Subject: Towable trencher for our hire fleet

We hire small plant to farmers and builders. We need a towable petrol-hydraulic backhoe trencher with a seat, for drains and footings where a mini excavator costs too much. It needn't drive itself. A pickup takes it to the job over tracks and private roads, at 40 km/h at most.

It should dig a trench no wider than 350 mm, to 2.2 m deep, reach 2.8 m from its swing pivot and swing at least 50 degrees to each side. We want 7 kN at the bucket's edge through the whole curl, and no movement slower than 8 s end to end. Operators weigh 80 to 110 kg. It must not tip with 60 kg of wet clay at full reach, swung right round. Hirers will stall it on rocks in mud and rain, and that must not bend it.

To tow, it has to pass a 1.5 m gate. Dry mass is 550 kg at most, with 5 to 12% of the towed mass on the ball. Our coupler fits a 50 mm wide tongue with M10 cross bolts.

Please use parts we stock. The engine gives 6 kW at 3,600 rpm. Its shaft is 25.4 x 88.4 mm with a 6.35 mm key, 133 mm above the feet. The feet take four M10 bolts at 195 x 103 mm, and the drive face has four M8 holes on a 127 mm circle round a 60 mm boss. The wheels are 4.80-12, with four 1/2-20 studs on a 101.6 mm circle.

We expect 1,000 a year at a works cost of no more than €3,500. The maker is a steel fabricator. That number won't pay for press tools, and his press brake is too small for deep box shapes.

---

**Standing to dig, rolling to tow**

Digging and towing ask for opposite things. To tow, the wheels must sit close to the heavy arm. To dig, the machine needs support ahead of the arm's pivot. I put the towing axle 125 mm behind the swing pin. If it dug on those wheels, it would tip about them. With feet 286 mm ahead of the pin I estimate the centre of mass 200 mm inside the support line at full reach, with an 80 kg operator. The wheels are 411 mm further back than the feet, so on wheels alone the same load falls about 200 mm outside.

So it gets two splayed legs, with feet 815 mm to each side. The engine end also needs support. A fixed front axle with a rear jack would do, but it adds a part and leaves the wheels idle. Instead the two stub axles pull out and plug into a second pair of sockets at the engine end. Each axle is 40 mm square tube in a 42 mm opening, held by a drop pin. On the road the legs travel in carriers under the far foot plate.

Ball load is the next problem. With the arm folded, the machine without ballast would lift the coupler by about 9 kg. A longer drawbar can't cure that, because it doesn't change which way the load acts. I slide a steel bar of 80 x 125 x 1,200 mm into the rear of the frame: 0.08 x 0.125 x 1.2 x 7,850 = 94 kg. It sits 1.03 m from the axle on the coupler's side and adds about 54 kg at the ball. This favours a single box spine over two rails: 100 x 140 x 4.5 mm tube has a 91 x 131 mm inside, which houses the bar.

**One cylinder, four times**

Four movements need four cylinders, and the cost aim says to buy one size. The bucket sets the smallest bore. At 150 bar a 60 mm bore pushes 15 N/mm² x 2,827 mm² = 42.4 kN. Through the linkage that gives 8.7 kN at the edge with the bucket fully open, its weakest place. A 50 mm bore would give 6.0 kN and miss the 7 kN.

Speed sets the largest. The pump gives 2.85 cm³ x 3,600 = 10.3 L/min, and a 390 mm stroke takes 1.10 L, so 6.5 s. A 70 mm bore would need 8.8 s. At 150 bar the oil takes 2.6 kW, well within the engine.

The boom cylinder lies above the boom, out of the trench, so it lifts by its weaker rod side with 31.8 kN. At full reach its lever is 245 mm, or 7.8 kN m. The clay takes at most 60 x 9.81 x 3.1 = 1.8 kN m and the arm itself about 2.5. The cylinder's base has two holes. The lower gives 2.63 m of depth. The upper gives 2.17 m and a longer lever, 291 mm at full reach.

For swing I compare two opposed cylinders with one at the side of the spine. The pair pulls more evenly but adds a fifth cylinder. One alone, on a 225 mm arm, turns the bracket 59.8 and 60.2 degrees and still has 31.8 x 0.112 = 3.6 kN m at its worse end.

The bucket's cylinder can overpower the closed boom and dipper cylinders. I estimate several hundred bar in cylinders rated for 210, so those two spools get 200 bar port reliefs. A side blow on the bucket could load the swing cylinder and its anchor far beyond the main relief's 150 bar, so the swing spool gets port reliefs too. At 170 bar they hold the anchor's load to 17 N/mm² x 2,827 mm² = 48 kN.

**The pivot that carries everything**

My load case for the swing pivot is 6 kN down at the edge, 1.28 m ahead of the pin. With the arm's weight that makes about 9.5 kN m. The bronze bushes' centres stand 245 mm apart, so each carries 39 kN, or 32 MPa on 30 x 40 mm. The pin is hardened 42CrMo4, ground to 29.95 mm. Upper and lower lugs hold it, joined by two posts, side plates and a web with a window for the hoses.

Boom and dipper are box tube with 6 mm walls. Boxes made of plate could taper, but each would need long seams, a thousand times a year. The other hinges turn on greased 25 and 30 mm pins.

**What a fabricator can make a thousand times**

Frame, boom, dipper, legs and axles are sawn from stock tube and drilled in jigs. Lugs, cheeks, ears and links are laser-cut from a few plate thicknesses, nearly all S355. Welding pulls holes out of line, so pin holes are either reamed afterwards or get welded bushes. The bucket's shell has one large radius and goes through the rolls. Its edge is 450 HB wear plate, milled to a bevel and preheated for welding.

The reservoir holds about 15 L (366 x 174 x 244 mm inside). Its cover is too deep for the press brake, so its 24 mm corners are rolled. The seat post stands on it. Engine and pump share a jaw coupling inside a welded bracket, faced and bored after welding to keep the shafts in line. A belt would load the pump's shaft sideways and need a tensioner.

Engine, pump, valve, cylinders, hoses, hubs, wheels, seat and fasteners are bought.

**Putting it together**

The reservoir's bosses are welded and tapped on its open halves, which are washed before they are closed. The weldments are coated, then the counterweight goes in and is clamped. Axles and wheels follow, then swing bracket, power unit, seat and valve. Boom, dipper, bucket and their cylinders are pinned on in that order. Hoses, cylinder cover and stowed legs come last.

**Against the brief**

The swing anchor, two of the transport pins, the other sums still owed below and the buyer's answer on edge force hold up the release.

- Trench width: met, 310 mm over the wear strips.
- Depth: met, 2.63 m, but only from the lower hole; the upper gives 2.17 m.
- Reach: met, 3.2 m. Swing: met, 59.8 degrees on the lesser side.
- Edge force: met by the bucket's own cylinder, 8.7 kN at its lowest, but missed where the arm can't hold it. With the edge raised 0.5 m off the ground and 1.28 m ahead of the swing pin, the boom's port relief opens at about 6 kN, and further out at less. At full reach 7 x (3.2 - 0.29) = 20 kN m about the feet would tip a 550 kg machine, so I ask the buyer: is 7 kN enough where the arm can hold it and the machine doesn't tip?
- Speed: met by calculation, 6.5 s.
- Tipping: estimated 125 mm inside the supports at full swing with an 80 kg operator, and only 50 to 60 mm with the seat empty. To be tested.
- Operator of 110 kg: about 92 MPa in the foot plate; the seat and the cylinder cover under the left foot are to be tested.
- Gate: met, 1,344 mm over the hubs' dust caps. Dry mass: met, 505 kg.
- Ball load: met by estimate, 45 of 524 kg (8.6%) with tanks full; the first machine will be weighed.
- Coupler, engine and wheels: met, their interfaces are used as given: a tongue 50 mm wide with 11 mm cross holes, engine holes at 195 x 103 mm and on a 127 mm circle, wheel studs on 101.6 mm.
- Towing at 40 km/h, and mud and rain: to be tested. The axles are unsprung.
- Stalling on rocks: missed until the swing anchor, boom, swing pivot and mitre welds are shown to bear it. In the hardest breakout to the side I estimate 14 kN on one foot. With 6 mm walls and 220 mm sockets that would be 14,000 x 470 / 18,700 = 352 MPa in the leg at the socket's mouth, against a yield of 355. So the legs are 60 mm square tube with 8 mm walls, in sockets 300 mm long: 14,000 x 390 / 21,200 = 258 MPa. Sockets and beam are 80 x 80 x 8 mm tube, with 14,000 x 690 / 44,300 = 218 MPa at the mitre and about 270 MPa in the beam beside the spine. The mitre welds of the leg sockets and the weld ends of the swing anchor may yield locally. I estimate 270 MPa in the dipper. The swing pivot is worked out only for its 6 kN case. All of these get strain gauges on the first machines. Before that, the boom, the swing pivot and the mitre welds have to be worked out for this breakout, and the swing anchor must bear its port reliefs' 48 kN without yielding. How to stiffen its joint to the spine's 4.5 mm wall has still to be worked out, and the model doesn't have it.
- Cost: not costed. Bought parts, steel and works hours have to be added up against the €3,500 before release. Four equal cylinders, one pair of axles for both stances, undriven wheels and sawn tube serve it.

On the road, only its own weight and the oil shut in by the valve, which can leak past the spool, would keep the dipper folded. So a 16 mm transport pin goes through its cheeks and the boom's tube, 49 mm from the hinge, where the holes meet when the dipper's cylinder is fully out. If someone works the lever with the pin in, the cylinder pulls with 31.8 kN on a lever of 85 mm. At the pin that is 31.8 x 85 / 49 = 55 kN, or 137 MPa in shear and 286 MPa on the 6 mm walls, which yield at 355. The pin also bends over the 11 mm between the middles of tube wall and cheek: 27,500 x 11 / 402 = 752 MPa. So it has to be hardened and tempered 42CrMo4, which yields at 900 in this thickness. For digging, this pin hangs in the upper lug.

The same mistake would bend the other two transport pins. The swing's takes 42.4 x 223 / 115 = 82 kN over the 25 mm between the middles of lug and arm, the bucket's about 77 kN over 30 mm on each side. Before release they need closer lugs and thicker pins, or the levers need a lock. The model has neither yet.

design.py (build123d, millimetres) builds the pieces and their assembly, and ends with product, the parts list, where each made piece names the folder of its shop programs. Its other words: bodies: what moves as one, the first standing still; joins: how the copies of a body hold; joints: a tree, each at 0 in the pose drawn; after: joints that move first; holds_by: the pair that keeps a setting, or hand, or load; stops: copies that meet at the end of a range; loops: pins that close a linkage; springs: their two ends; cables: drawn only; order: each copy with the way it comes from, and how far; show: about six seconds of the product at work; stands: false if it is held, hung or bolted down; mounted: what a wall, door or bench holds; digs: goes into the ground; carries: the load of its use; yearly: how many are made in a year; spec: the ratings, loads, sizes and flows of such a product; turn: leaves its place by turning. Part 1 of 3:

FILE: design.py
"""Towable petrol-hydraulic backhoe trencher. The swing pin stands on the z axis, the boom points to +x."""
import math

from build123d import *


# ---- Stock: plate, and box sections as (width, height, wall)
SHEET, SKIN, THIN, PLATE, HEAVY = 3, 4, 6, 10, 12
SPINE, SOCKET, AXLE = (100, 140, 4.5), (50, 50, 4), (40, 40, 5)  # sockets are tube without an inner bead
TONGUE, POST, HOUSING = (50, 40, 4), (40, 40, 4), (70, 70, 4)
BOOM_TUBE, DIPPER_TUBE = (100, 80, 6), (70, 90, 6)
LEG, LEG_SOCKET, CARRIER_TUBE = (60, 60, 8), (80, 80, 8), (75, 75, 6)
SAG, LEG_SAG = 1, (CARRIER_TUBE[1] - LEG[1]) / 2 - CARRIER_TUBE[2]  # axles in their sockets and legs in their carriers have twice this play, and bear on one wall
SEAT_FIT = 0.4  # a welded bush in its cut hole
CLEAR = {6: 6.6, 8: 9, 10: 11, 16: 17.5}  # bolt holes
SPRING_WASHER = {6: (11.8, 6.1, 1.6), 8: (14.8, 8.1, 2), 10: (18.1, 10.2, 2.2), 12: (21.1, 12.2, 2.5)}  # DIN 127 B, pressed flat
G38, G38_PITCH, G34, G34_PITCH = 16.662, 1.337, 26.441, 1.814  # G 3/8 for hoses and drain, G 3/4 for filler and strainer

# ---- Pins and bushes
PIN, HINGE, PLAY = 25, 30, 0.25
PIN_HEAD, HINGE_HEAD, HEAD_T, PIN_TAIL = 36, 42, 7, 16
GRIP_SHORT, GRIP_LONG, SHIM, SPLIT = 100, 122, 1, 6.3  # at each far end a split pin, and 0 to 2 of shims to suit the lugs
GREASE_DEPTH, GREASE_AT, GREASE_HOLE = 66, 62, 4  # grease way from the head into the eye or sleeve
PIN_BUSH, HINGE_BUSH = (40, 21), (50, 16)  # diameter, length
CHEEK_GAP, EYE_GAP = 90, 80  # widths between the lugs
# drop pins for the axles, the legs, and the swing, dipper and bucket locks: diameter, leg, place and size of the clip's hole, lead-in
LOCK, LEG_PIN, TRANSPORT = (12, 70, 50, 3.5, 2), (12, 99, 82, 3.5, 2), (16, 175, 156, 4.5, 4)
LOCK_HOLE, TRANSPORT_HOLE = LOCK[0] + 1, TRANSPORT[0] + 1
LOCK_BEND, LOCK_HANDLE, LOCK_RISE = 2, 30, 4.5  # bend radius in diameters; the bend sinks so far into the hole

# ---- Frame
SPINE_REAR, SPINE_FRONT, SPINE_Z = -1755, -150, 285
DECK, FLANK = SPINE_Z + SPINE[1] / 2, SPINE[0] / 2
WEIGHT, WEIGHT_R, WEIGHT_HOLE = (1200, 80, 125), 5, 19  # counterweight in the spine: filled and folded to tow, the hitch carries 45 of 524 kg
WEIGHT_BOLT, WEIGHT_SCREW, WEIGHT_SCREW_Z = 90, 1000, -10  # from the spine's rear end: its bolt, and a screw in the far wall that clamps its inner end
WEIGHT_DROP = (SPINE[1] - WEIGHT[2]) / 2 - SPINE[2]
WEIGHT_Y, NUT_HOLE = SPINE[2] - FLANK + WEIGHT[1] / 2, 36  # its bolt clamps it to the near wall; the nut passes the far wall
WHEEL_X, WHEEL_Y, WHEEL_Z = SPINE_FRONT + SOCKET[0] / 2, 605, 255
FRONT_SOCKET_Y, FRONT_SOCKET_Z, REAR_SOCKET_Y, LOCK_BACK = 400, WHEEL_Z - SAG, 290, 60  # the towing socket lies behind the wheel
REAR_SOCKET_X, REAR_SOCKET_Z, GUSSET = -1470, 240, 90
TONGUE_TIP, TONGUE_L, COUPLER_HOLES = -1895, 250, (25, 100)  # for the 50 wide ball coupler and its chain, which are bolted on to tow
FOOT_Z, FOOT_L, FOOT_W, FOOT_TAPER = 239, 735, 160, 205
FAR_FOOT_W = 335  # the far foot plate is wider and carries the swing cylinder's cover
LOWER_LUG_Z, UPPER_LUG_Z, LUG_W, LUG_NOSE = FRONT_SOCKET_Z + SOCKET[1] / 2, 582, 210, 50
LUG_R = 100
POST_X = SPINE_FRONT - POST[0]
POSTS = [(POST_X + POST[0] / 2, s * (FLANK + THIN + POST[0] / 2)) for s in (-1, 1)]
TOWER_REAR, TOWER_NECK, TOWER_LAP = -650, -262, 20
TOWER_H, TOWER_WEB_W = UPPER_LUG_Z - LOWER_LUG_Z - HEAVY, 160  # the web ties the posts together and closes the spine's end
HOSE_WINDOW, HOSE_WINDOW_AT = 80, (-10, 400)  # in the web: diameter; y, z
SUPPORT_BOLTS = [(x, y) for x in (-224, -124) for y in (-80, 80)]
SUPPORT_X, SUPPORT_TOE, SUPPORT_TAIL, SUPPORT_H, SUPPORT_R = -254, -100, -445, 258, 8
ANCHOR_X, ANCHOR_ROOT, LOWER_ROOT, ANCHOR_NOSE = -715, (-800, -665), (-960, -680), 35  # swing cylinder's anchor
ANCHOR_WEB = (-797, 95, 120)  # ties the upper anchor to the lower: x, y, length
STOW = [(-867, 195), (-835, 195)]  # two transport pins hang in the lower anchor
LUG_STOW = (-80, 72)  # and the third, for the dipper, in the upper lug
HOOD_X, HOOD_Y, HOOD_H, HOOD_FLANGE = (-690, -215), (120, 343), 153, 30  # cover of the swing cylinder, on which the left foot rests
HOOD_BOLTS = [(x, y) for x in (HOOD_X[0] + 50, HOOD_X[1] - 50) for y in (HOOD_Y[0] - 18, HOOD_Y[1] + 18)]
TOE_H = 60  # plate on the cover that keeps the boot off the swing arm

# ---- Legs, along their axis from the ends of the leg beam. To dig they are pinned in its splayed sockets, to tow under the far foot plate
LEG_X, LEG_Y, LEG_Z = SPINE_FRONT + LEG_SOCKET[0] / 2, 250, FRONT_SOCKET_Z - (SOCKET[1] + LEG_SOCKET[1]) / 2
LEG_SPLAY, LEG_SOCKET_L, LEG_START, LEG_PIN_AT, LEG_REACH = 35, 300, 30, 100, 690
LEG_CARRIER, CARRIER_SCREW, CARRIED = (40, 140), 60, [(-570, 150), (-435, 250)]  # the screw keeps the leg from rattling
LEG_GUSSET, LEG_GUSSET_HOOK, LEG_GUSSET_GAP = 130, (55, 25), 60  # two reach from the spine's underside round under the leg beam
PAD, SPADE_H, SPADE_TOOTH = 130, 75, 35

# ---- Reservoir and seat
TANK_X, TANK_L, TANK_W, TANK_H, TANK_R, TANK_INSET = -1068, 380, 180, 250, 24, 4
FILLER_X, FILLER_HOLE, NECK = -145, 28, (36, 22)
BOSS, PORT_HOLE = (24, 15), 18
STRAINER_HEAD = 16  # suction strainer, screwed in from outside
DRAIN, SUCTION, RETURN = (-130, -68), (-145, 35), (45, 180)  # suction and return on the far side
SEAT_X, SEAT_Z, SEAT_POST, SEAT_POST_L, SPIGOT = -963, 741, (50, 10), 120, 29  # spigot inside the post
DOUBLER, SEAT_PLATE, SEAT_BOLTS, SEAT_SCREW_Z, DIMPLE = (150, 116), 220, 160, 90, (10.5, 3)  # under the seat
# seat sections from front lip to top of back: x, z, lean, half width, cushion, bolster
SEAT_ROWS = [(200, 24, 0, 185, 14, 18), (186, 10, 0, 212, 40, 48), (130, 4, 0, 227, 48, 70), (40, 3, 0, 230, 46, 76),
             (-60, 3, 3, 230, 44, 78), (-145, 14, 25, 230, 44, 84), (-192, 65, 58, 230, 44, 92), (-212, 145, 78, 229, 44, 92),
             (-226, 230, 80, 224, 44, 70), (-232, 295, 80, 208, 40, 48), (-222, 318, 80, 175, 14, 18)]

# ---- Engine and pump drive
ENGINE_X, ENGINE_Z, SHAFT_Z, PTO_Y = -1497, DECK + HEAVY, 133, 75
ENGINE_BOLTS = [(x, y) for x in (-123, 72) for y in (-51.5, 51.5)]
ENGINE_FOOT, ENGINE_PLATE, ENGINE_PLATE_X = 16, (235, 140), -25.5
SHAFT, SHAFT_L, KEY, PTO_CIRCLE = 25.4, 88.4, 6.35, 127  # SAE 1 inch keyed shaft
PUMP_PILOT, PUMP_BOLTS, PUMP_SHAFT, PUMP_KEY = 50.8, 82.55, 12.7, 3.18  # SAE AA two-bolt flange
HOUSING_L, KEY_HOLE, COUPLING, HUB_L, JAW_GAP = 118, 8, 54, 25.4, 12.7  # jaw coupling in its housing
FLANGE_T, ENGINE_PILOT = 11, 60  # both flanges are faced and bored after welding, and centre on the engine's boss and the pump's pilot
PUMP_Z = HOUSING_L + 2 * FLANGE_T
SET_SCREWS = (SHAFT_L - HUB_L / 2, SHAFT_L + JAW_GAP + HUB_L / 2)
PUMP_PORT, SHAFT_IN = (34, 48), 30

# ---- Valve
VALVE_X, VALVE, VALVE_BOLTS = -380, (120, 200, 75), [(x, y) for x in (-48, 48) for y in (-70, 70)]
SPOOLS, LEVER_PIVOT, LEVER_THROW, LEVER_BLOCK = (-60, -20, 20, 60), (-95, -40), 12, -114
PORTS = [(x, y) for y in SPOOLS for x in (-25, 25)] + [(0, -85), (0, 85)]
GUARD_L, GUARD_H, GUARD_Z, GUARD_BOLTS = 178, 100, -56, 80
SUPPORT_Z = UPPER_LUG_Z + HEAVY
VALVE_Z = SUPPORT_Z + SUPPORT_H - THIN

# ---- Cylinders, all four alike
BORE, ROD, BARREL, CLOSED, STROKE = 60, 30, 70, 630, 390
RELIEF, SHUT_IN = 150, 200  # bar: the valve's main relief, and its port reliefs, by which a closed boom or dipper cylinder gives way to the bucket's
SWING_SHUT_IN = 170  # bar: port reliefs by which the swing cylinder gives way to a side blow
EYE, EYE_W, BASE, PISTON, BARREL_END, PORT_H = 45, 78, 50, 40, 530, 45
BASE_PORT, ROD_PORT = BASE + 10, BASE + PISTON + STROKE - 10
ELBOW_H, NUT_AT, NUT_THREAD, TAIL_L = 32, 12, 10, 55  # fittings: a hose end's swivel nut starts at NUT_AT

# ---- Swing bracket
SWING_BASE, SWING_ROD, SWING_LOCK = (-788, 268), (43, 221), (-8, 115)
SLEEVE, BEARING_BUSH = (50, 8), (38, 40, 46, 4)  # tube; solid bronze bush: seat, length, flange, its thickness
SWING_PLAY = 0.05  # of the ground pin in the bronze bushes
SLEEVE_Z = LOWER_LUG_Z + HINGE_BUSH[1] + BEARING_BUSH[3]
SLEEVE_L = UPPER_LUG_Z - 2 - BEARING_BUSH[3] - SLEEVE_Z
SWING_PIN_L, SWING_TAP, SWING_CORE = UPPER_LUG_Z + HINGE_BUSH[1] - LOWER_LUG_Z, 28, 34
CHEEK_REAR, CHEEK_STEP, CHEEK_FRONT, CHEEK_TOP = -45, 47, 183, 693
WEB = (CHEEK_REAR + 3, 62)  # one web behind each swing arm and one at the top
WEB_LEVELS = (DECK - EYE_GAP / 2 - PLATE, SLEEVE_Z + SLEEVE_L - 22, DECK + EYE_GAP / 2)
BOOM_PIVOT, DEEP_HOLE, SHALLOW_HOLE = (135, 350), (122, 595), (77, 646)
ARM_ROOT = 105
# boom latch on the far side: a link that is pulled out against its spring and swung from the parking peg to the boom's
LATCH_AT, LATCH_W, LATCH_EYE, LATCH_LIFT, STANDOFF = (150, 545), 54, 27, 19, 8
STUD, STUD_COLLAR, STUD_WASHER, PEG_U, PEG_COLLAR, PEG_TIP = 24, 40, 4, 200, 45, 16
PEG_NECK, PEG_LIP = 21, (25, 3)  # the boom's weight draws the link into the peg's neck, behind a lip
SPRING, SPRING_WIRE, SPRING_COILS, SPRING_L, SPRING_FREE = 38, 2.8, 8, 58, 68
HANDLE, HANDLE_AT = (12, 90, 70), 45  # rod, leg, grip: it reaches back over the stud, so that the pull is in line
LATCH_GUIDE = (30, 2.5, SPRING_L - LATCH_LIFT)  # keeps the link square, and meets the washer before the spring is solid

# ---- Boom, in its own frame: along, up
BOOM_L, BOOM_ANGLE, BOOM_END = 1635, 39, 38
BOOM_ROD, DIPPER_BASE = (793, 180), (876, 180)
BOOM_SLEEVE = (45, 88)  # diameter, length
BOOM_LOCK = (BOOM_L - 40, -28)  # hole for the pin that locks the folded dipper
STRAPS, STRAP_W, STRAP_T, STRAP_OFF, STRAP_BOLT = (377, 740, 1072), 28, 4, 27, 15

# ---- Dipper, from its hinge: along, outward
DIPPER_ANGLE, DIPPER_OFF, DIPPER_TOP, DIPPER_NOSE = -81, 155, -90, 30
DIPPER_ROD, BUCKET_BASE = (-223, 132), (0, 268)
GUIDE_PIVOT, BUCKET_PIVOT = (880, DIPPER_OFF), (1050, DIPPER_OFF)
DIPPER_SLEEVE, LINK_BUSH_L, LINK_NIPPLE = (40, 130), 25, 6.5  # the bucket links are welded to such a sleeve and to two greased bushes
PROUD, END_PLAY = 1, 0.5  # the linkage's bushes and sleeves stand so far out of their plates, and so far from one another
LINK_GAP, EAR_GAP = DIPPER_SLEEVE[1] - 2 * (PROUD + PLATE), DIPPER_SLEEVE[1] + 2 * (PROUD + END_PLAY)
GRIP_LINK = EAR_GAP + 2 * (PIN_BUSH[1] - PROUD)
GUIDE_L, LINK_L, LINK_W, LINK_END = 265, 305, 62, 33

# ---- Bucket, from its pivot
EAR_L, EAR_ANGLE, EAR_W, EAR_FOOT, BUCKET_LOCK = 195, -71, 70, 52, 50
BUCKET_W, BUCKET_R, BUCKET_CENTRE, BACK_ANGLE, RIM = 290, 208, (-233, -76), 54, 6
TIP, HEEL, EDGE_H, EDGE_BEVEL, EDGE_LAND = 132, (40, -58), 90, 25, 1
STRIP_L, STRIP_W = 370, 75
MOUNT_L, MOUNT_T, BRACE_AT, BRACE_ANGLE = 135, 12, 10, -52  # mount plate, brace and shell close a torque box under the ears

# ---- Wheels: 4.80-12 on four 1/2-20 studs, 101.6 circle; heights from the hub's face
STUD_CIRCLE, WHEEL_STUD, DISC_T, WHEEL_TURN = 101.6, 12.7, 4, 7
AXLE_L, AXLE_END = 370, -58
CUP_IN, CUP_OUT, BEARING_T, HUB_BACK, HUB_NOSE = -20, 12, 16.25, -45, 40  # bearings 30205
NUT_Z, SPLIT_Z, SPINDLE_SPLIT, SPINDLE_TIP, SPINDLE_PLUG = CUP_OUT + BEARING_T + 3, 46, 4, 53, 60

UP = (Align.CENTER, Align.CENTER, Align.MIN)
DOWN = (Align.CENTER, Align.CENTER, Align.MAX)


# ---------------------------------------------------------------- linkage
def polar(origin, angle, along, up=0):
    a = math.radians(angle)
    return (origin[0] + along * math.cos(a) - up * math.sin(a), origin[1] + along * math.sin(a) + up * math.cos(a))


def bearing(a, b):
    return math.degrees(math.atan2(b[1] - a[1], b[0] - a[0]))


def corner(a, b, opposite):
    return math.degrees(math.acos((a * a + b * b - opposite * opposite) / (2 * a * b)))


def meet(p, from_p, q, from_q, hand):
    """Where two links from p and q meet, left (1) or right (-1) of the line from p to q."""
    return polar(p, bearing(p, q) + hand * corner(from_p, math.dist(p, q), from_q), from_p)


def sweep_of(pivot, base, rod, hand):
    """Angles through which a cylinder turns its lever, closed and open."""
    a, b = math.dist(pivot, base), math.dist(pivot, rod)
    return [hand * (corner(a, b, length) - corner(a, b, math.dist(base, rod))) for length in (CLOSED, CLOSED + STROKE)]


ELBOW = polar(BOOM_PIVOT, BOOM_ANGLE, BOOM_L)
WRIST = polar(ELBOW, DIPPER_ANGLE, *BUCKET_PIVOT)
GUIDE_PIN = polar(ELBOW, DIPPER_ANGLE, *GUIDE_PIVOT)
EAR_PIN = polar(WRIST, EAR_ANGLE, EAR_L)
KNEE = meet(GUIDE_PIN, GUIDE_L, EAR_PIN, LINK_L, 1)
RAMS = {"swing": (SWING_BASE, SWING_ROD),
        "boom": (DEEP_HOLE, polar(BOOM_PIVOT, BOOM_ANGLE, *BOOM_ROD)),
        "dipper": (polar(BOOM_PIVOT, BOOM_ANGLE, *DIPPER_BASE), polar(ELBOW, DIPPER_ANGLE, *DIPPER_ROD)),
        "bucket": (polar(ELBOW, DIPPER_ANGLE, *BUCKET_BASE), KNEE)}
OUT = {name: math.dist(*pins) - CLOSED for name, pins in RAMS.items()}
SWEEP = {"swing": sweep_of((0, 0), *RAMS["swing"], -1), "boom": sweep_of(BOOM_PIVOT, *RAMS["boom"], -1),
         "dipper": sweep_of(ELBOW, *RAMS["dipper"], -1),
         "bucket": [bearing(WRIST, meet(WRIST, EAR_L, meet(GUIDE_PIN, GUIDE_L, RAMS["bucket"][0], length, -1), LINK_L, -1)) - EAR_ANGLE
                    for length in (CLOSED, CLOSED + STROKE)]}
# To tow, boom, dipper and bucket are run in to their cylinders' stops. There the latch and the locks of dipper and bucket line up.
PEG_RAISED = polar(BOOM_PIVOT, BOOM_ANGLE + SWEEP["boom"][0], PEG_U)
LATCH_L = round(math.dist(LATCH_AT, PEG_RAISED))
DIPPER_LOCK = polar(BUCKET_PIVOT, EAR_ANGLE + SWEEP["bucket"][1] - DIPPER_ANGLE, -BUCKET_LOCK)
CHEEK_LOCK = polar((0, 0), BOOM_ANGLE - DIPPER_ANGLE - SWEEP["dipper"][1], BOOM_LOCK[0] - BOOM_L, BOOM_LOCK[1])

# centre lines of the folded sheets
TRAY_END = TANK_L / 2 - TANK_INSET - SHEET / 2
TRAY_PATH = [(-TRAY_END, TANK_H - SHEET), (-TRAY_END, SHEET / 2), (TRAY_END, SHEET / 2), (TRAY_END, TANK_H - SHEET)]
COVER_PATH = [(s * (TANK_W - SHEET) / 2, z) for s, z in ((1, 0), (1, TANK_H - SHEET / 2), (-1, TANK_H - SHEET / 2), (-1, 0))]
SUPPORT_PATH = [(SUPPORT_TOE, THIN / 2), (SUPPORT_X, THIN / 2), (SUPPORT_X, SUPPORT_H - THIN / 2), (SUPPORT_TAIL, SUPPORT_H - THIN / 2)]
GUARD_PATH = [(x - SHEET / 2, s * (VALVE[1] / 2 + SHEET)) for x, s in ((GUARD_L, 1), (0, 1), (0, -1), (GUARD_L, -1))]
HOOD_PATH = [(HOOD_Y[0] - HOOD_FLANGE, SHEET / 2), *[(HOOD_Y[0] + SHEET / 2, z) for z in (SHEET / 2, HOOD_H - SHEET / 2)],
             *[(HOOD_Y[1] - SHEET / 2, z) for z in (HOOD_H - SHEET / 2, SHEET / 2)], (HOOD_Y[1] + HOOD_FLANGE, SHEET / 2)]
STRAP_X, STRAP_Y = BOOM_TUBE[1] / 2 + STRAP_OFF, (BOOM_TUBE[0] + STRAP_T) / 2
STRAP_PATH = [(0, -STRAP_Y), (STRAP_X, -STRAP_Y), (STRAP_X, STRAP_Y - 5), (STRAP_X - 16, STRAP_Y - 5)]
FRONT_X = BUCKET_CENTRE[0] - BUCKET_R
KEEL = (FRONT_X, BUCKET_CENTRE[1] - BUCKET_R * math.tan(math.radians(90 + BACK_ANGLE) / 2))
BACK_TO_EAR = math.radians(BACK_ANGLE - EAR_ANGLE)
BACK_L = (-EAR_FOOT - MOUNT_T - polar((0, 0), -EAR_ANGLE, *KEEL)[1] + SKIN / 2 * math.cos(BACK_TO_EAR)) / math.sin(BACK_TO_EAR)
SHELL_PATH = [(FRONT_X, TIP - EDGE_H), KEEL, polar(KEEL, BACK_ANGLE, BACK_L)]
BRACE = (polar((0, 0), EAR_ANGLE, BRACE_AT, -EAR_FOOT - MOUNT_T), polar(BUCKET_CENTRE, BRACE_ANGLE, BUCKET_R - SKIN / 2))


# ---------------------------------------------------------------- features
def box_tube(section, start, end):
    """A length of box section along x."""
    w, h, wall = section
    with BuildPart() as tube:
        with BuildSketch(Plane.YZ.offset(start)):
            RectangleRounded(w, h, 2 * wall)
            RectangleRounded(w - 2 * wall, h - 2 * wall, wall, mode=Mode.SUBTRACT)
        extrude(amount=end - start)
    return tube.part


def plate(t, corners, holes=()):
    """A flat piece: corners (x, y, radius) and holes (x, y, diameter)."""
    with BuildPart() as flat:
        with BuildSketch() as outline:
            Polygon(*[c[:2] for c in corners], align=None)
            for x, y, r in corners:
                if r:
                    fillet(outline.vertices().sort_by_distance((x, y, 0))[0], r)
            for x, y, d in holes:
                with Locations((x, y)):
                    Circle(d / 2, mode=Mode.SUBTRACT)
        extrude(amount=t, dir=(0, 0, 1))
    return flat.part


def oblong(x0, x1, width, r=0):
    return [(x0, -width / 2, r), (x1, -width / 2, r), (x1, width / 2, r), (x0, width / 2, r)]


def folded(path, t, r, width):
    """Sheet bent along a centre line, with inside radius r."""
    with BuildPart() as sheet:
        with BuildSketch():
            with BuildLine():
                FilletPolyline(path, radius=r + t / 2)
            trace(line_width=t)
        extrude(amount=width / 2, both=True)
    return sheet.part


def turned(*profile):
    """A round piece about z, from (radius, height) corners."""
    with BuildPart() as piece:
        with BuildSketch(Plane.XZ):
            Polygon(*profile, align=None)
        revolve(axis=Axis.Z)
    return piece.part


def ring(outside, bore, length, edge=0):
    with BuildPart() as piece:
        Cylinder(outside / 2, length, align=UP)
        Hole(bore / 2)
        if edge:
            chamfer(piece.edges().filter_by(GeomType.CIRCLE), edge)
    return piece.part


def drill(d, at, along, depth=None):
    """A hole in the piece being built; through it, if no depth is given."""
    with Locations(Plane(at, z_dir=along)):
        Hole(d / 2, depth)


def tapped(d, core, at, along, thread, depth):
    """A blind tapped hole, with the core hole and its point beyond the thread."""
    with Locations(Plane(at, z_dir=along)):
        add(turned((0, 0), (d / 2, 0), (d / 2, thread), (core / 2, thread), (core / 2, depth), (0, depth + 0.3 * core)), mode=Mode.SUBTRACT)

def hexagon(flats, z0, z1):
    with BuildPart() as head:
        with BuildSketch(Plane.XY.offset(z0)):
            RegularPolygon(flats / 2, 6, major_radius=False)
        extrude(amount=z1 - z0)
    return head.part


# ---------------------------------------------------------------- frame
def make_spine():
    with BuildPart() as spine:
        add(box_tube(SPINE, 0, SPINE_FRONT - SPINE_REAR))
        for y, d in ((-FLANK, CLEAR[16]), (FLANK, NUT_HOLE)):
            drill(d, (WEIGHT_BOLT, y, 0), (0, 1, 0), 2 * SPINE[2])
        drill(10, (WEIGHT_SCREW, FLANK, WEIGHT_SCREW_Z), (0, 1, 0), 2 * SPINE[2])
    return spine.part


def make_counterweight():
    with BuildPart() as weight:
        with BuildSketch(Plane.YZ):
            RectangleRounded(*WEIGHT[1:], WEIGHT_R)
        extrude(amount=WEIGHT[0])
        drill(WEIGHT_HOLE, (WEIGHT_BOLT, 0, WEIGHT_DROP), (0, 1, 0))
    return weight.part


def make_towing_socket():
    with BuildPart() as socket:
        add(box_tube(SOCKET, -FRONT_SOCKET_Y, FRONT_SOCKET_Y))
        with GridLocations(2 * (FRONT_SOCKET_Y - LOCK_BACK), 0, 2, 1):
            Hole(LOCK_HOLE / 2)
    return socket.part


def make_digging_socket():
    with BuildPart() as socket:
        add(box_tube(SOCKET, FLANK, REAR_SOCKET_Y))
        drill(LOCK_HOLE, (REAR_SOCKET_Y - LOCK_BACK, 0, 0), (0, 0, 1))
    return socket.part


def make_gusset():
    return plate(THIN, [(10, 0, 0), (GUSSET, 0, 0), (GUSSET, 8, 0), (8, GUSSET, 0), (0, GUSSET, 0), (0, 10, 0)])

def make_tongue():
    with BuildPart() as tongue:
        add(box_tube(TONGUE, 0, TONGUE_L))
        for x in COUPLER_HOLES:
            drill(CLEAR[10], (x, 0, 0), (0, 1, 0))
    return tongue.part


def make_engine_plate():
    return plate(HEAVY, oblong(ENGINE_PLATE_X - ENGINE_PLATE[0] / 2, ENGINE_PLATE_X + ENGINE_PLATE[0] / 2, ENGINE_PLATE[1], 10),
                 [(*at, 10) for at in ENGINE_BOLTS])


def foot_outline(width):
    return [(0, 0, 0), (-FOOT_L, 0, 0), (-FOOT_L, 10, 0), (FOOT_TAPER - FOOT_L, width, 60), (0, width, 0)]


def make_foot_plate():
    return plate(THIN, foot_outline(FOOT_W))


def make_far_foot_plate():
    return plate(THIN, foot_outline(FAR_FOOT_W), [(x - SPINE_FRONT, y - FLANK, CLEAR[8]) for x, y in HOOD_BOLTS])


HOOD_L, HOOD_MID = HOOD_X[1] - HOOD_X[0], sum(HOOD_X) / 2


def make_cylinder_cover():
    with BuildPart() as cover:
        add(folded(HOOD_PATH, SHEET, SHEET, HOOD_L))
        for x, y in HOOD_BOLTS:
            drill(CLEAR[8], (y, 0, x - HOOD_MID), (0, 1, 0), 2 * SHEET)
    return cover.part


def make_toe_plate():
    y0, y1 = HOOD_Y[0] + 10, HOOD_Y[1] - 10
    return plate(SHEET, [(y0, 0, 0), (y1, 0, 0), (y1, TOE_H, 15), (y0, TOE_H, 15)])


def make_lower_lug():
    half = [(SPINE_FRONT, FLANK, 0), (POST_X - 10, FLANK, 0), (POST_X - 10, LUG_W / 2, 8), (LUG_R, LUG_W / 2, LUG_R)]
    with BuildPart() as lug:
        add(plate(HEAVY, half + [(x, -y, r) for x, y, r in half[::-1]], [(0, 0, HINGE_BUSH[0] + SEAT_FIT)]))
        with Locations(SWING_LOCK):  # ear for the swing lock
            Cylinder(25, HEAVY, align=UP)
            Hole(TRANSPORT_HOLE / 2)
        with Locations(*POSTS):  # vents and drains of the posts
            Hole(HEAVY / 2)
    return lug.part


def make_upper_lug():
    half = LUG_W / 2
    return plate(HEAVY, [(TOWER_NECK, -half, 10), (SUPPORT_TOE + 5, -half, 30), (LUG_NOSE, -25, 24), (LUG_NOSE, 25, 24), (SUPPORT_TOE + 5, half, 30), (TOWER_NECK, half, 10)],
                 [(0, 0, HINGE_BUSH[0] + SEAT_FIT), (*LUG_STOW, TRANSPORT_HOLE), *[(*at, CLEAR[10]) for at in SUPPORT_BOLTS]])


def make_tower_post():
    return box_tube(POST, 0, TOWER_H)


def make_tower_web():
    y, z = HOSE_WINDOW_AT
    return plate(THIN, oblong(0, TOWER_H, TOWER_WEB_W), [(UPPER_LUG_Z - z, y, HOSE_WINDOW)])


def make_tower_side():
    top = UPPER_LUG_Z - DECK
    with BuildPart() as side:
        with BuildSketch():
            with BuildLine():
                Polyline((TOWER_NECK, top - 25), (TOWER_NECK, top), (SPINE_FRONT, top), (SPINE_FRONT, -TOWER_LAP), (TOWER_REAR, -TOWER_LAP), (TOWER_REAR, 0))
                RadiusArc((TOWER_REAR, 0), (TOWER_NECK, top - 25), -620)
            make_face()
        extrude(amount=THIN, dir=(0, 0, 1))
    return side.part


def make_hinge_bush():
    return ring(HINGE_BUSH[0], HINGE, HINGE_BUSH[1], 1)


def make_swing_bush():
    return ring(HINGE_BUSH[0], HINGE + PLAY, HINGE_BUSH[1], 1)  # welded in on a mandrel; the play takes up what the two lugs pull


def make_pin_bush():
    return ring(PIN_BUSH[0], PIN, PIN_BUSH[1], 1)


def anchor_outline(rear, front):
    x, y = SWING_BASE
    return [(front, FLANK, 0), (x + ANCHOR_NOSE - 10, y + ANCHOR_NOSE, 25), (x - ANCHOR_NOSE - 5, y + ANCHOR_NOSE, 25), (rear, FLANK, 0)]


def make_lower_anchor():
    return plate(PLATE, anchor_outline(*LOWER_ROOT), [(*SWING_BASE, PIN), *[(*at, TRANSPORT_HOLE) for at in STOW]])


def make_upper_anchor():
    tail = [(2 * ANCHOR_X - ANCHOR_ROOT[1], -FLANK - 6, 8), (ANCHOR_ROOT[1], -FLANK - 6, 8)]
    return plate(PLATE, anchor_outline(*ANCHOR_ROOT) + tail, [(*SWING_BASE, PIN), (ANCHOR_X, 0, PLATE)])  # the small hole vents the block


def make_anchor_block():
    return box_tube(BOOM_TUBE, 0, EYE_GAP / 2)


def make_anchor_web():
    return plate(PLATE, oblong(0, ANCHOR_WEB[2], EYE_GAP))


# ---------------------------------------------------------------- legs
def make_leg_beam():
    with BuildPart() as beam:
        add(box_tube(LEG_SOCKET, -LEG_Y - LEG_START, LEG_Y + LEG_START))
        for s in (-1, 1):
            split(bisect_by=Plane((s * LEG_Y, 0, 0), z_dir=polar((0, 0), -s * LEG_SPLAY / 2, s)), keep=Keep.BOTTOM)
    return beam.part


def make_leg_gusset():
    (reach, depth), drop = LEG_GUSSET_HOOK, DECK - SPINE[1] - LEG_Z + LEG_SOCKET[1] / 2
    return plate(PLATE, [(10, 0, 0), (LEG_GUSSET, 0, 0), (LEG_GUSSET, 8, 0), (20, drop + depth, 40), (-reach, drop + 8, 0), (-reach, drop, 0),
                         (0, drop, 2 * LEG_SOCKET[2]), (0, 10, 0)])


def pinned_tube(section, start, end):
    with BuildPart() as tube:
        add(box_tube(section, start, end))
        drill(LOCK_HOLE, (LEG_PIN_AT, 0, 0), (0, 0, 1))
    return tube.part


def make_leg_socket():
    with BuildPart() as socket:
        add(pinned_tube(LEG_SOCKET, -LEG_START, LEG_SOCKET_L))
        split(bisect_by=Plane((0, 0, 0), z_dir=polar((0, 0), LEG_SPLAY / 2, 1)), keep=Keep.TOP)
    return socket.part


def make_leg_carrier():
    with BuildPart() as carrier:
        add(pinned_tube(CARRIER_TUBE, *LEG_CARRIER))
        drill(10, (CARRIER_SCREW, 0, CARRIER_TUBE[1] / 2), (0, 0, 1), 2 * CARRIER_TUBE[2])
    return carrier.part


def make_leg_extension():
    return pinned_tube(LEG, LEG_START, LEG_REACH + LEG[0] / 2 + PLATE)


def make_leg():
    return box_tube(LEG, LEG[1] / 2, LEG_Z - THIN)


def make_leg_pad():
    return plate(THIN, oblong(-PAD / 2, PAD / 2, PAD, 10), [(0, 0, PLATE)])  # the hole drains the leg


def make_leg_spade():
    width = PAD - 2 * PLATE
    teeth = [(SPADE_H - SPADE_TOOTH * (k % 2 == 0), width * (k / 4 - 0.5), 3) for k in range(5)]
    return plate(PLATE, [(0, -width / 2, 0), *teeth, (0, width / 2, 0)])


# ---------------------------------------------------------------- reservoir, seat, controls
def make_tank_tray():
    with BuildPart() as tray:
        add(folded(TRAY_PATH, SHEET, SHEET, TANK_W - 2 * SHEET))
        fillet(tray.edges().filter_by(Axis.X).group_by(Axis.Y)[-1], TANK_R)
        drill(PORT_HOLE, (DRAIN[0], 0, -DRAIN[1]), (0, 1, 0), 2 * SHEET)
    return tray.part


def make_tank_cover():
    with BuildPart() as cover:
        add(folded(COVER_PATH, SHEET, TANK_R, TANK_L))
        drill(FILLER_HOLE, (0, TANK_H, FILLER_X), (0, 1, 0), 2 * SHEET)
        for (x, z), d in ((SUCTION, FILLER_HOLE), (RETURN, PORT_HOLE)):
            drill(d, (TANK_W / 2, z, x), (1, 0, 0), 2 * SHEET)
    return cover.part


def make_filler_neck():
    return ring(NECK[0], G34, NECK[1])


def make_port_boss():
    return ring(BOSS[0], G38, BOSS[1])


def make_seat_doubler():
    return plate(THIN, oblong(-DOUBLER[0] / 2, DOUBLER[0] / 2, DOUBLER[1], 15))


def make_seat_post():
    with BuildPart() as post:
        add(ring(SEAT_POST[0], SEAT_POST[0] - 2 * SEAT_POST[1], SEAT_POST_L))
        drill(10, (0, SEAT_POST[0] / 2, SEAT_SCREW_Z), (0, 1, 0), SEAT_POST[0] / 2)  # lock screw
    return post.part


SPIGOT_L = SEAT_Z - DECK - TANK_H - THIN


def make_seat_spigot():
    with BuildPart() as spigot:
        Cylinder(SPIGOT / 2, SPIGOT_L, align=UP)
        drill(DIMPLE[0], (0, SPIGOT / 2, SEAT_SCREW_Z), (0, 1, 0), DIMPLE[1])
    return spigot.part


SEAT_HOLES = [(x * SEAT_BOLTS / 2, y * SEAT_BOLTS / 2) for x in (-1, 1) for y in (-1, 1)]


def make_seat_plate():
    return plate(PLATE, oblong(-SEAT_PLATE / 2, SEAT_PLATE / 2, SEAT_PLATE, 20), [(*at, CLEAR[8]) for at in SEAT_HOLES])


def make_valve_support():
    with BuildPart() as support:
        add(folded(SUPPORT_PATH, THIN, SUPPORT_R, LUG_W))
        for x, y in SUPPORT_BOLTS:
            drill(CLEAR[10], (x, 0, y), (0, 1, 0), 2 * THIN)
        for x, y in VALVE_BOLTS:
            drill(CLEAR[10], (VALVE_X + x, SUPPORT_H, y), (0, 1, 0), 2 * THIN)
    return support.part


def make_valve_guard():
    with BuildPart() as guard:
        add(folded(GUARD_PATH, SHEET, SHEET, GUARD_H))
        for s in (-1, 1):
            drill(CLEAR[8], (0, s * GUARD_BOLTS / 2, 0), (1, 0, 0), 2 * SHEET)
    return guard.part


PTO_HOLES = [polar((0, 0), a, PTO_CIRCLE / 2) for a in range(45, 360, 90)]
PUMP_HOLES = [(s * PUMP_BOLTS / 2, 0) for s in (-1, 1)]


def make_engine_flange():
    return plate(FLANGE_T, oblong(-62, 62, 124, 16), [(0, 0, ENGINE_PILOT), *[(*at, CLEAR[8]) for at in PTO_HOLES]])


def make_coupling_housing():
    with BuildPart() as housing:
        add(box_tube(HOUSING, FLANGE_T, FLANGE_T + HOUSING_L))
        for x in SET_SCREWS:
            drill(KEY_HOLE, (x, HOUSING[0] / 2, 0), (0, 1, 0), 2 * HOUSING[2])  # for the key that turns the set screws
    return housing.part


def make_pump_flange():
    return plate(FLANGE_T, oblong(-58, 58, 84, 12), [(0, 0, PUMP_PILOT), *[(*at, 10) for at in PUMP_HOLES]])


# ---------------------------------------------------------------- axles
def make_axle():
    with BuildPart() as axle:
        add(box_tube(AXLE, WHEEL_Y + AXLE_END - AXLE_L, WHEEL_Y + AXLE_END))
        drill(LOCK_HOLE, (FRONT_SOCKET_Y - LOCK_BACK, 0, 0), (0, 0, 1))
    return axle.part


PLUG_R, SHOULDER = (AXLE[0] - 2 * AXLE[2] - SEAT_FIT) / 2, CUP_IN - BEARING_T
# thread M20 x 1.5, journal 25 g6, seal land 35, collar, plug
SPINDLE_NOSE = [(8.5, SPINDLE_TIP), (10, SPINDLE_TIP - 1.5), (10, NUT_Z - 3.5), (12, NUT_Z - 3.5), (12.49, NUT_Z - 4), (12.49, SHOULDER),
                (16, SHOULDER), (17.5, SHOULDER - 2.5), (17.5, HUB_BACK - 5), (19.5, HUB_BACK - 7), (19.5, AXLE_END)]
SPINDLE_TAIL = [(PLUG_R, AXLE_END), (PLUG_R, AXLE_END - SPINDLE_PLUG + 2), (PLUG_R - 2, AXLE_END - SPINDLE_PLUG)]


def make_spindle():
    with BuildPart() as spindle:
        add(turned((0, SPINDLE_TIP), *SPINDLE_NOSE, *SPINDLE_TAIL, (0, AXLE_END - SPINDLE_PLUG)))
        drill(SPINDLE_SPLIT, (0, 0, SPLIT_Z), (1, 0, 0))
    return spindle.part


def bent_rod(d, leg, grip, lead_in):
    with BuildPart() as rod:
        with BuildLine(Plane.XZ) as path:
            FilletPolyline((0, -leg), (0, LOCK_BEND * d), (LOCK_BEND * d + grip, LOCK_BEND * d), radius=LOCK_BEND * d)
        with BuildSketch(Plane.XY.offset(-leg)):
            Circle(d / 2)
        sweep(path=path.line)
        chamfer(rod.faces().filter_by(GeomType.PLANE).edges(), lead_in)
    return rod.part


def bent_pin(d, leg, clip_at, clip_hole, lead_in):
    with BuildPart() as pin:
        add(bent_rod(d, leg, LOCK_HANDLE, lead_in))
        drill(clip_hole, (0, 0, -clip_at), (1, 0, 0))
    return pin.part


def make_leg_pin():
    return bent_pin(*LEG_PIN)


def make_lock_pin():
    return bent_pin(*LOCK)


def make_transport_pin():
    return bent_pin(*TRANSPORT)


# ---------------------------------------------------------------- swing bracket
def make_swing_cheek():
    top, bush = SLEEVE_Z + SLEEVE_L, PIN_BUSH[0] + SEAT_FIT
    return plate(PLATE, [(CHEEK_REAR, SLEEVE_Z, 5), (CHEEK_FRONT, SLEEVE_Z, 40), (CHEEK_FRONT, CHEEK_TOP, 8), (CHEEK_STEP, CHEEK_TOP, 8), (CHEEK_STEP, top, 5), (CHEEK_REAR, top, 5)],
                 [(*BOOM_PIVOT, HINGE_BUSH[0] + SEAT_FIT), (*DEEP_HOLE, bush), (*SHALLOW_HOLE, bush)])


def make_swing_web():
    return plate(PLATE, oblong(*WEB, CHEEK_GAP), [(0, 0, SLEEVE[0] + SEAT_FIT)])


def make_swing_sleeve():
    with BuildPart() as sleeve:
        add(ring(SLEEVE[0], SLEEVE[0] - 2 * SLEEVE[1], SLEEVE_L))
        for z in (0, SLEEVE_L):
            drill(BEARING_BUSH[0], (0, 0, z), (0, 0, 1), BEARING_BUSH[1])
        drill(6, (-SLEEVE[0] / 2, 0, SLEEVE_L / 2), (1, 0, 0), 2 * SLEEVE[1])
    return sleeve.part


ARM_Y = CHEEK_GAP / 2 + PLATE


def make_swing_arm():
    x, y = SWING_ROD
    return plate(PLATE, [(WEB[0], ARM_Y, 0), (ARM_ROOT, ARM_Y, 0), (x + 28, y + 32, 26), (x - 28, y + 32, 26), (22, 170, 20), (WEB[0], 125, 20)],
                 [(x, y, PIN), (*SWING_LOCK, TRANSPORT_HOLE)])


def make_swing_pin():
    with BuildPart() as pin:
        Cylinder((HINGE - SWING_PLAY) / 2, SWING_PIN_L, align=UP)
        chamfer(pin.edges().filter_by(GeomType.CIRCLE), 1.5)
        for z, way in ((0, 1), (SWING_PIN_L, -1)):
            tapped(12, 10.2, (0, 0, z), (0, 0, way), SWING_TAP, SWING_CORE)
    return pin.part


def make_latch():
    half = LATCH_W / 2
    return plate(PLATE, oblong(-half, LATCH_L + half, LATCH_W, half - 2), [(0, 0, STUD + 0.5), (LATCH_L, 0, LATCH_EYE)])


def make_latch_handle():
    return bent_rod(*HANDLE, 1)


def make_latch_guide():
    d, wall, length = LATCH_GUIDE
    return ring(d, d - 2 * wall, length)


def peg_outline(collar, height, d, length):
    """(radius, height) from the welded face to the tip."""
    return [(collar / 2, 0), (collar / 2, height), (d / 2, height), (d / 2, length - 1.5), (d / 2 - 1.5, length)]


SPRING_Z = STANDOFF + PLATE

STUD_SPLIT = SPRING_Z + SPRING_L + STUD_WASHER + SPLIT / 2
STUD_OUTLINE = peg_outline(STUD_COLLAR, STANDOFF, STUD, STUD_SPLIT + 10)
PEG_SEAT = ARM_Y + STANDOFF - BOOM_TUBE[1] / 2
PEG_OUTLINE = peg_outline(PEG_COLLAR, PEG_SEAT, PEG_LIP[0], PEG_SEAT + PEG_TIP)


def make_latch_stud():
    with BuildPart() as stud:
        add(turned((0, 0), *STUD_OUTLINE, (0, STUD_OUTLINE[-1][1])))
        drill(SPLIT, (0, 0, STUD_SPLIT), (1, 0, 0))
    return stud.part


def make_latch_spring():
    return ring(SPRING, SPRING - 2 * SPRING_WIRE, SPRING_L)


def make_latch_peg():
    with BuildPart() as peg:
        add(turned((0, 0), *PEG_OUTLINE, (0, PEG_OUTLINE[-1][1])))
        with Locations((0, 0, PEG_SEAT)):
            add(ring(PEG_COLLAR, PEG_NECK, PEG_TIP - PEG_LIP[1]), mode=Mode.SUBTRACT)
    return peg.part


def make_parking_peg():
    with BuildPart() as peg:
        Cylinder(STUD / 2, STANDOFF + PEG_TIP, align=UP)
    return peg.part


# ---------------------------------------------------------------- boom, dipper, bucket
def make_boom_tube():
    with BuildPart() as boom:
        add(box_tube(BOOM_TUBE, -BOOM_END, BOOM_L + BOOM_END))
        with Locations((0, 0), (BOOM_L, 0)):
            Hole(BOOM_SLEEVE[0] / 2)
        drill(TRANSPORT_HOLE, (*BOOM_LOCK, 0), (0, 0, 1))
        for x in STRAPS:
            drill(6, (x, -BOOM_TUBE[0] / 2, STRAP_BOLT), (0, 1, 0), 2 * BOOM_TUBE[2])
    return boom.part


def make_boom_sleeve():
    return ring(BOOM_SLEEVE[0] - SEAT_FIT, HINGE, BOOM_SLEEVE[1], 1)

def make_boom_anchor():
    middle, top, foot = (BOOM_ROD[0] + DIPPER_BASE[0]) / 2, BOOM_ROD[1] + 42, 15
    return plate(PLATE, [(middle - 190, foot, 5), (middle + 190, foot, 5), (middle + 88, top, 12), (middle - 88, top, 12)], [(*BOOM_ROD, PIN), (*DIPPER_BASE, PIN)])


def make_hose_strap():
    with BuildPart() as strap:
        add(folded(STRAP_PATH, STRAP_T, STRAP_T, STRAP_W))
        drill(CLEAR[6], (STRAP_BOLT, -STRAP_Y, 0), (0, 1, 0), STRAP_T)
    return strap.part


def make_dipper_tube():
    with BuildPart() as dipper:
        add(box_tube(DIPPER_TUBE, DIPPER_TOP, BUCKET_PIVOT[0] + DIPPER_NOSE))
        with Locations((GUIDE_PIVOT[0], 0), (BUCKET_PIVOT[0], 0)):
            Hole(DIPPER_SLEEVE[0] / 2)
        drill(TRANSPORT_HOLE, (DIPPER_LOCK[0], DIPPER_LOCK[1] - DIPPER_OFF, 0), (0, 0, 1))
    return dipper.part


def make_dipper_sleeve():
    return ring(DIPPER_SLEEVE[0] - SEAT_FIT, PIN, DIPPER_SLEEVE[1], 1)


def make_dipper_cheek():
    half, bush = DIPPER_TUBE[0] / 2, PIN_BUSH[0] + SEAT_FIT
    return plate(THIN, [(-285, 100, 20), (-5, -68, 45), (270, DIPPER_OFF - half, 5), (270, DIPPER_OFF + half, 5), (-10, 316, 35), (-275, 172, 20)],
                 [(0, 0, HINGE_BUSH[0] + SEAT_FIT), (*DIPPER_ROD, bush), (*BUCKET_BASE, bush), (*CHEEK_LOCK, TRANSPORT_HOLE)])


def link(length, first, second):
    return plate(PLATE, oblong(-LINK_END, length + LINK_END, LINK_W, 6), [(0, 0, first), (length, 0, second)])


def make_guide_link():
    return link(GUIDE_L, PIN_BUSH[0] + SEAT_FIT, PIN_BUSH[0] + SEAT_FIT)


def make_bucket_link():
    return link(LINK_L, DIPPER_SLEEVE[0], PIN_BUSH[0] + SEAT_FIT)


def make_link_bush():
    with BuildPart() as bush:
        add(ring(PIN_BUSH[0], PIN, LINK_BUSH_L, 1))
        drill(6, (PIN_BUSH[0] / 2, 0, LINK_NIPPLE), (1, 0, 0), PIN_BUSH[0] / 2)
    return bush.part


def make_bucket_shell():
    return folded(SHELL_PATH, SKIN, BUCKET_R - SKIN / 2, BUCKET_W)


def make_bucket_side():
    front, r = FRONT_X - RIM, BUCKET_R + RIM
    with BuildPart() as side:
        with BuildSketch():
            with BuildLine():
                back = polar(BUCKET_CENTRE, BACK_ANGLE - 90, r)
                Polyline(back, HEEL, (front, TIP), (front, BUCKET_CENTRE[1]))
                RadiusArc((front, BUCKET_CENTRE[1]), back, -r)
            make_face()
        extrude(amount=SKIN, dir=(0, 0, 1))
    return side.part


def make_wear_strip():
    tip = (FRONT_X - RIM, TIP)
    slope = bearing(tip, HEEL)
    return plate(THIN, [(*tip, 2), (tip[0], TIP - STRIP_W / math.cos(math.radians(slope)), 2), (*polar(tip, slope, STRIP_L, -STRIP_W), 5), (*polar(tip, slope, STRIP_L), 5)])


def make_cutting_edge():
    with BuildPart() as edge:
        with BuildSketch(Plane.YZ):
            run = (PLATE - EDGE_LAND) / math.tan(math.radians(EDGE_BEVEL))
            Polygon((0, 0), (EDGE_H, 0), (EDGE_H, PLATE), (run, PLATE), (0, EDGE_LAND), align=None)
        extrude(amount=BUCKET_W / 2, both=True)
    return edge.part


def make_mount_plate():
    return plate(MOUNT_T, oblong(0, MOUNT_L, BUCKET_W))


def make_bucket_brace():
    length = math.dist(*BRACE)
    return plate(SKIN, oblong(0, length, BUCKET_W), [(length / 2, 0, 6)])  # with a vent


def make_bucket_ear():
    half, end, top = EAR_W / 2, EAR_L + LINK_END, -BUCKET_LOCK - 28
    return plate(PLATE, [(top, -half, 6), (0, -EAR_FOOT, 0), (MOUNT_L, -EAR_FOOT, 0), (MOUNT_L + 15, -half, 10), (end, -half, 6), (end, half, 6), (top, half, 6)],
                 [*[(x, 0, PIN_BUSH[0] + SEAT_FIT) for x in (0, EAR_L)], (-BUCKET_LOCK, 0, TRANSPORT_HOLE)])


def pin_outline(d, head, grip):
    """(radius, height) from the tip to the top of the head, whose underside is at 0."""
    r, tip = (d - PLAY) / 2, -grip - PIN_TAIL
    return [(r - 2, tip), (r, tip + 3), (r, 0), (head / 2, 0), (head / 2, HEAD_T - 1), (head / 2 - 1, HEAD_T)]


def headed_pin(d, head, grip):
    outline = pin_outline(d, head, grip)
    with BuildPart() as pin:
        add(turned((0, outline[0][1]), *outline, (0, HEAD_T)))
        tapped(10, 9, (0, 0, HEAD_T), (0, 0, -1), 9, GREASE_DEPTH)  # M10 x 1
        drill(GREASE_HOLE, (0, 0, HEAD_T - GREASE_AT), (1, 0, 0))
        drill(SPLIT, (0, 0, -grip - SHIM - SPLIT / 2), (1, 0, 0))
    return pin.part


HEADED = {"short": (PIN, PIN_HEAD, GRIP_SHORT), "long": (PIN, PIN_HEAD, GRIP_LONG),
          "link": (PIN, PIN_HEAD, GRIP_LINK), "hinge": (HINGE, HINGE_HEAD, GRIP_LONG)}


def make_short_pin():
    return headed_pin(*HEADED["short"])


def make_long_pin():
    return headed_pin(*HEADED["long"])


def make_link_pin():
    return headed_pin(*HEADED["link"])


def make_hinge_pin():
    return headed_pin(*HEADED["hinge"])


# ---------------------------------------------------------------- bought: fasteners
HEXAGON = {6: (10, 4), 8: (13, 5.3), 10: (16, 6.4), 12: (18, 7.5), 16: (24, 10)}  # across flats, head height


def make_bolt(d, length):
    with BuildPart() as bolt:
        add(hexagon(HEXAGON[d][0], 0, HEXAGON[d][1]))
        Cylinder(d / 2, length, align=DOWN)
        chamfer(bolt.edges().group_by(Axis.Z)[0], 0.6)
    return bolt.part


def make_spring_washer(d):
    return ring(*SPRING_WASHER[d])


def make_thin_nut():
    with BuildPart() as nut:
        add(hexagon(HEXAGON[10][0], 0, 5))
        Hole(5)
    return nut.part


def make_lock_nut(d, body, height):
    with BuildPart() as nut:
        add(hexagon(HEXAGON[d][0], 0, body))
        Cylinder(0.45 * HEXAGON[d][0], height, align=UP)
        Hole(d / 2)
    return nut.part


def make_set_screw():
    with BuildPart() as screw:
        Cylinder(3, 10, align=DOWN)
        chamfer(screw.edges().group_by(Axis.Z)[0], 0.6)
        add(hexagon(3, -3, 0), mode=Mode.SUBTRACT)
    return screw.part


def make_r_clip(d, length, pin):
    grip, loop, bend, y = (pin + d) / 2 + 0.05, 2.4 * d, 2 * d, 3.2 * d
    x = math.sqrt((grip + bend) ** 2 - y ** 2)
    back = -x - math.sqrt((bend + loop) ** 2 - (y - loop) ** 2)
    f, g, tip = loop / (loop + bend), grip / (grip + bend), length + back - loop - d / 2
    with BuildPart() as clip:
        with BuildLine() as wire:
            Line((tip, 0), (back, 0))
            a = TangentArc((back, 0), (back + f * (-x - back), loop + f * (y - loop)), tangent=(-1, 0))
            b = TangentArc(a @ 1, (-g * x, g * y), tangent=a % 1)
            c = TangentArc(b @ 1, (g * x, g * y), tangent=b % 1)
            TangentArc(c @ 1, (x + 0.77 * bend, y - 0.64 * bend), tangent=c % 1)
        with BuildSketch(Plane((tip, 0, 0), z_dir=(-1, 0, 0))):
            Circle(d / 2)
        sweep(path=wire.line)
    return clip.part


def make_grease_nipple(d, flats):
    with BuildPart() as nipple:
        Cylinder(d / 2, 5.5, align=DOWN)
        chamfer(nipple.edges().group_by(Axis.Z)[0], 0.6)
        add(hexagon(flats, 0, 3).rotate(Axis.Z, 30))
        add(turned((0, 3), (3, 3), (2.45, 4.4), (2.45, 5.8), (3.25, 6.8), (3.25, 7.9), (1.6, 10.5), (0, 10.5)))
        drill(2, (0, 0, 10.5), (0, 0, 1), 0.5)
        with Locations((0, 0, 9.6)):
            Sphere(0.9)  # the ball that closes it
        drill(2.5, (0, 0, -5.5), (0, 0, 1), 8.5)
    return nipple.part


def make_bronze_bush():
    seat, length, flange, t = BEARING_BUSH
    return turned((HINGE / 2, t), (flange / 2, t), (flange / 2, 0), (seat / 2 + 0.02, 0), (seat / 2 + 0.02, t - length), (HINGE / 2, t - length))


# ---------------------------------------------------------------- bought: wheels
def make_tyre():
    with BuildPart() as tyre:
        with BuildSketch(Plane.XZ):
            with BuildLine():
                Polyline((168, 51), (152, 51), (152, -51), (168, -51))
                ThreePointArc((168, -51), (205, -61), (244, -50))
                ThreePointArc((244, -50), (WHEEL_Z, 0), (244, 50))
                ThreePointArc((244, 50), (205, 61), (168, 51))
            make_face()
            with Locations(*[(WHEEL_Z - abs(z) / 8, z) for z in (-28, -10, 10, 28)]):
                Rectangle(12, 4, mode=Mode.SUBTRACT)
        revolve(axis=Axis.Z)
        with Locations((0, 0, -52), (0, 0, 52)):
            with PolarLocations(246, 48):
                Box(26, 6, 26, mode=Mode.SUBTRACT)  # shoulder blocks of the tread
    return tyre.part


def make_rim():
    with BuildPart() as rim:
        add(turned((166, -54), (166, -51), (152, -51), (152, -30), (135, -22), (135, 18), (152, 28), (152, 51), (166, 51), (166, 54),
                   (149, 54), (149, 30), (132, 20), (126, 20), (82, 20), (68, DISC_T), (33, DISC_T), (33, 0), (70, 0), (84, 16), (132, 16),
                   (132, -24), (149, -32), (149, -54)))
        with BuildSketch():
            with PolarLocations(104, 8, start_angle=22.5):
                Polygon((-19, 0), (14, -20), (14, 20), align=None)
            with PolarLocations(STUD_CIRCLE / 2, 4):
                Circle(7)
        extrude(amount=30, mode=Mode.SUBTRACT)
        with Locations(Rot(0, 0, 135) * Pos(141, 0, 24) * Rot(0, -30, 0)):
            Cylinder(4.5, 32, align=UP)  # valve
    return rim.part


def make_hub():
    with BuildPart() as hub:
        add(turned((26, HUB_BACK), (33, HUB_BACK), (36, -12), (66, -12), (66, 0), (32.5, 0), (31, HUB_NOSE), (26, HUB_NOSE),
                   (26, CUP_OUT), (22.5, CUP_OUT), (22.5, CUP_IN), (26, CUP_IN)))
        with PolarLocations(STUD_CIRCLE / 2, 4):
            Cylinder(WHEEL_STUD / 2, 24, align=UP)
    return hub.part


def make_bearing_cup():
    return turned((20.5, 0), (26, 0), (26, 13), (23.7, 13))


def make_bearing_cone():
    return turned((12.5, 1.25), (20.76, 1.25), (23.66, 13), (19.5, 14), (19.5, BEARING_T), (12.5, BEARING_T))


def make_hub_seal():
    return turned((25.4, 0), (26, 0.7), (26, 6.3), (25.4, 7), (23.6, 7), (23.6, 2), (19.6, 2), (20, 6), (19.1, 6.7), (17.5, 5), (18.9, 2), (17.5, 0.5), (19, 0))


def make_wheel_nut():
    with BuildPart() as nut:
        add(hexagon(19, 0, 14))
        Hole(WHEEL_STUD / 2)
    return nut.part
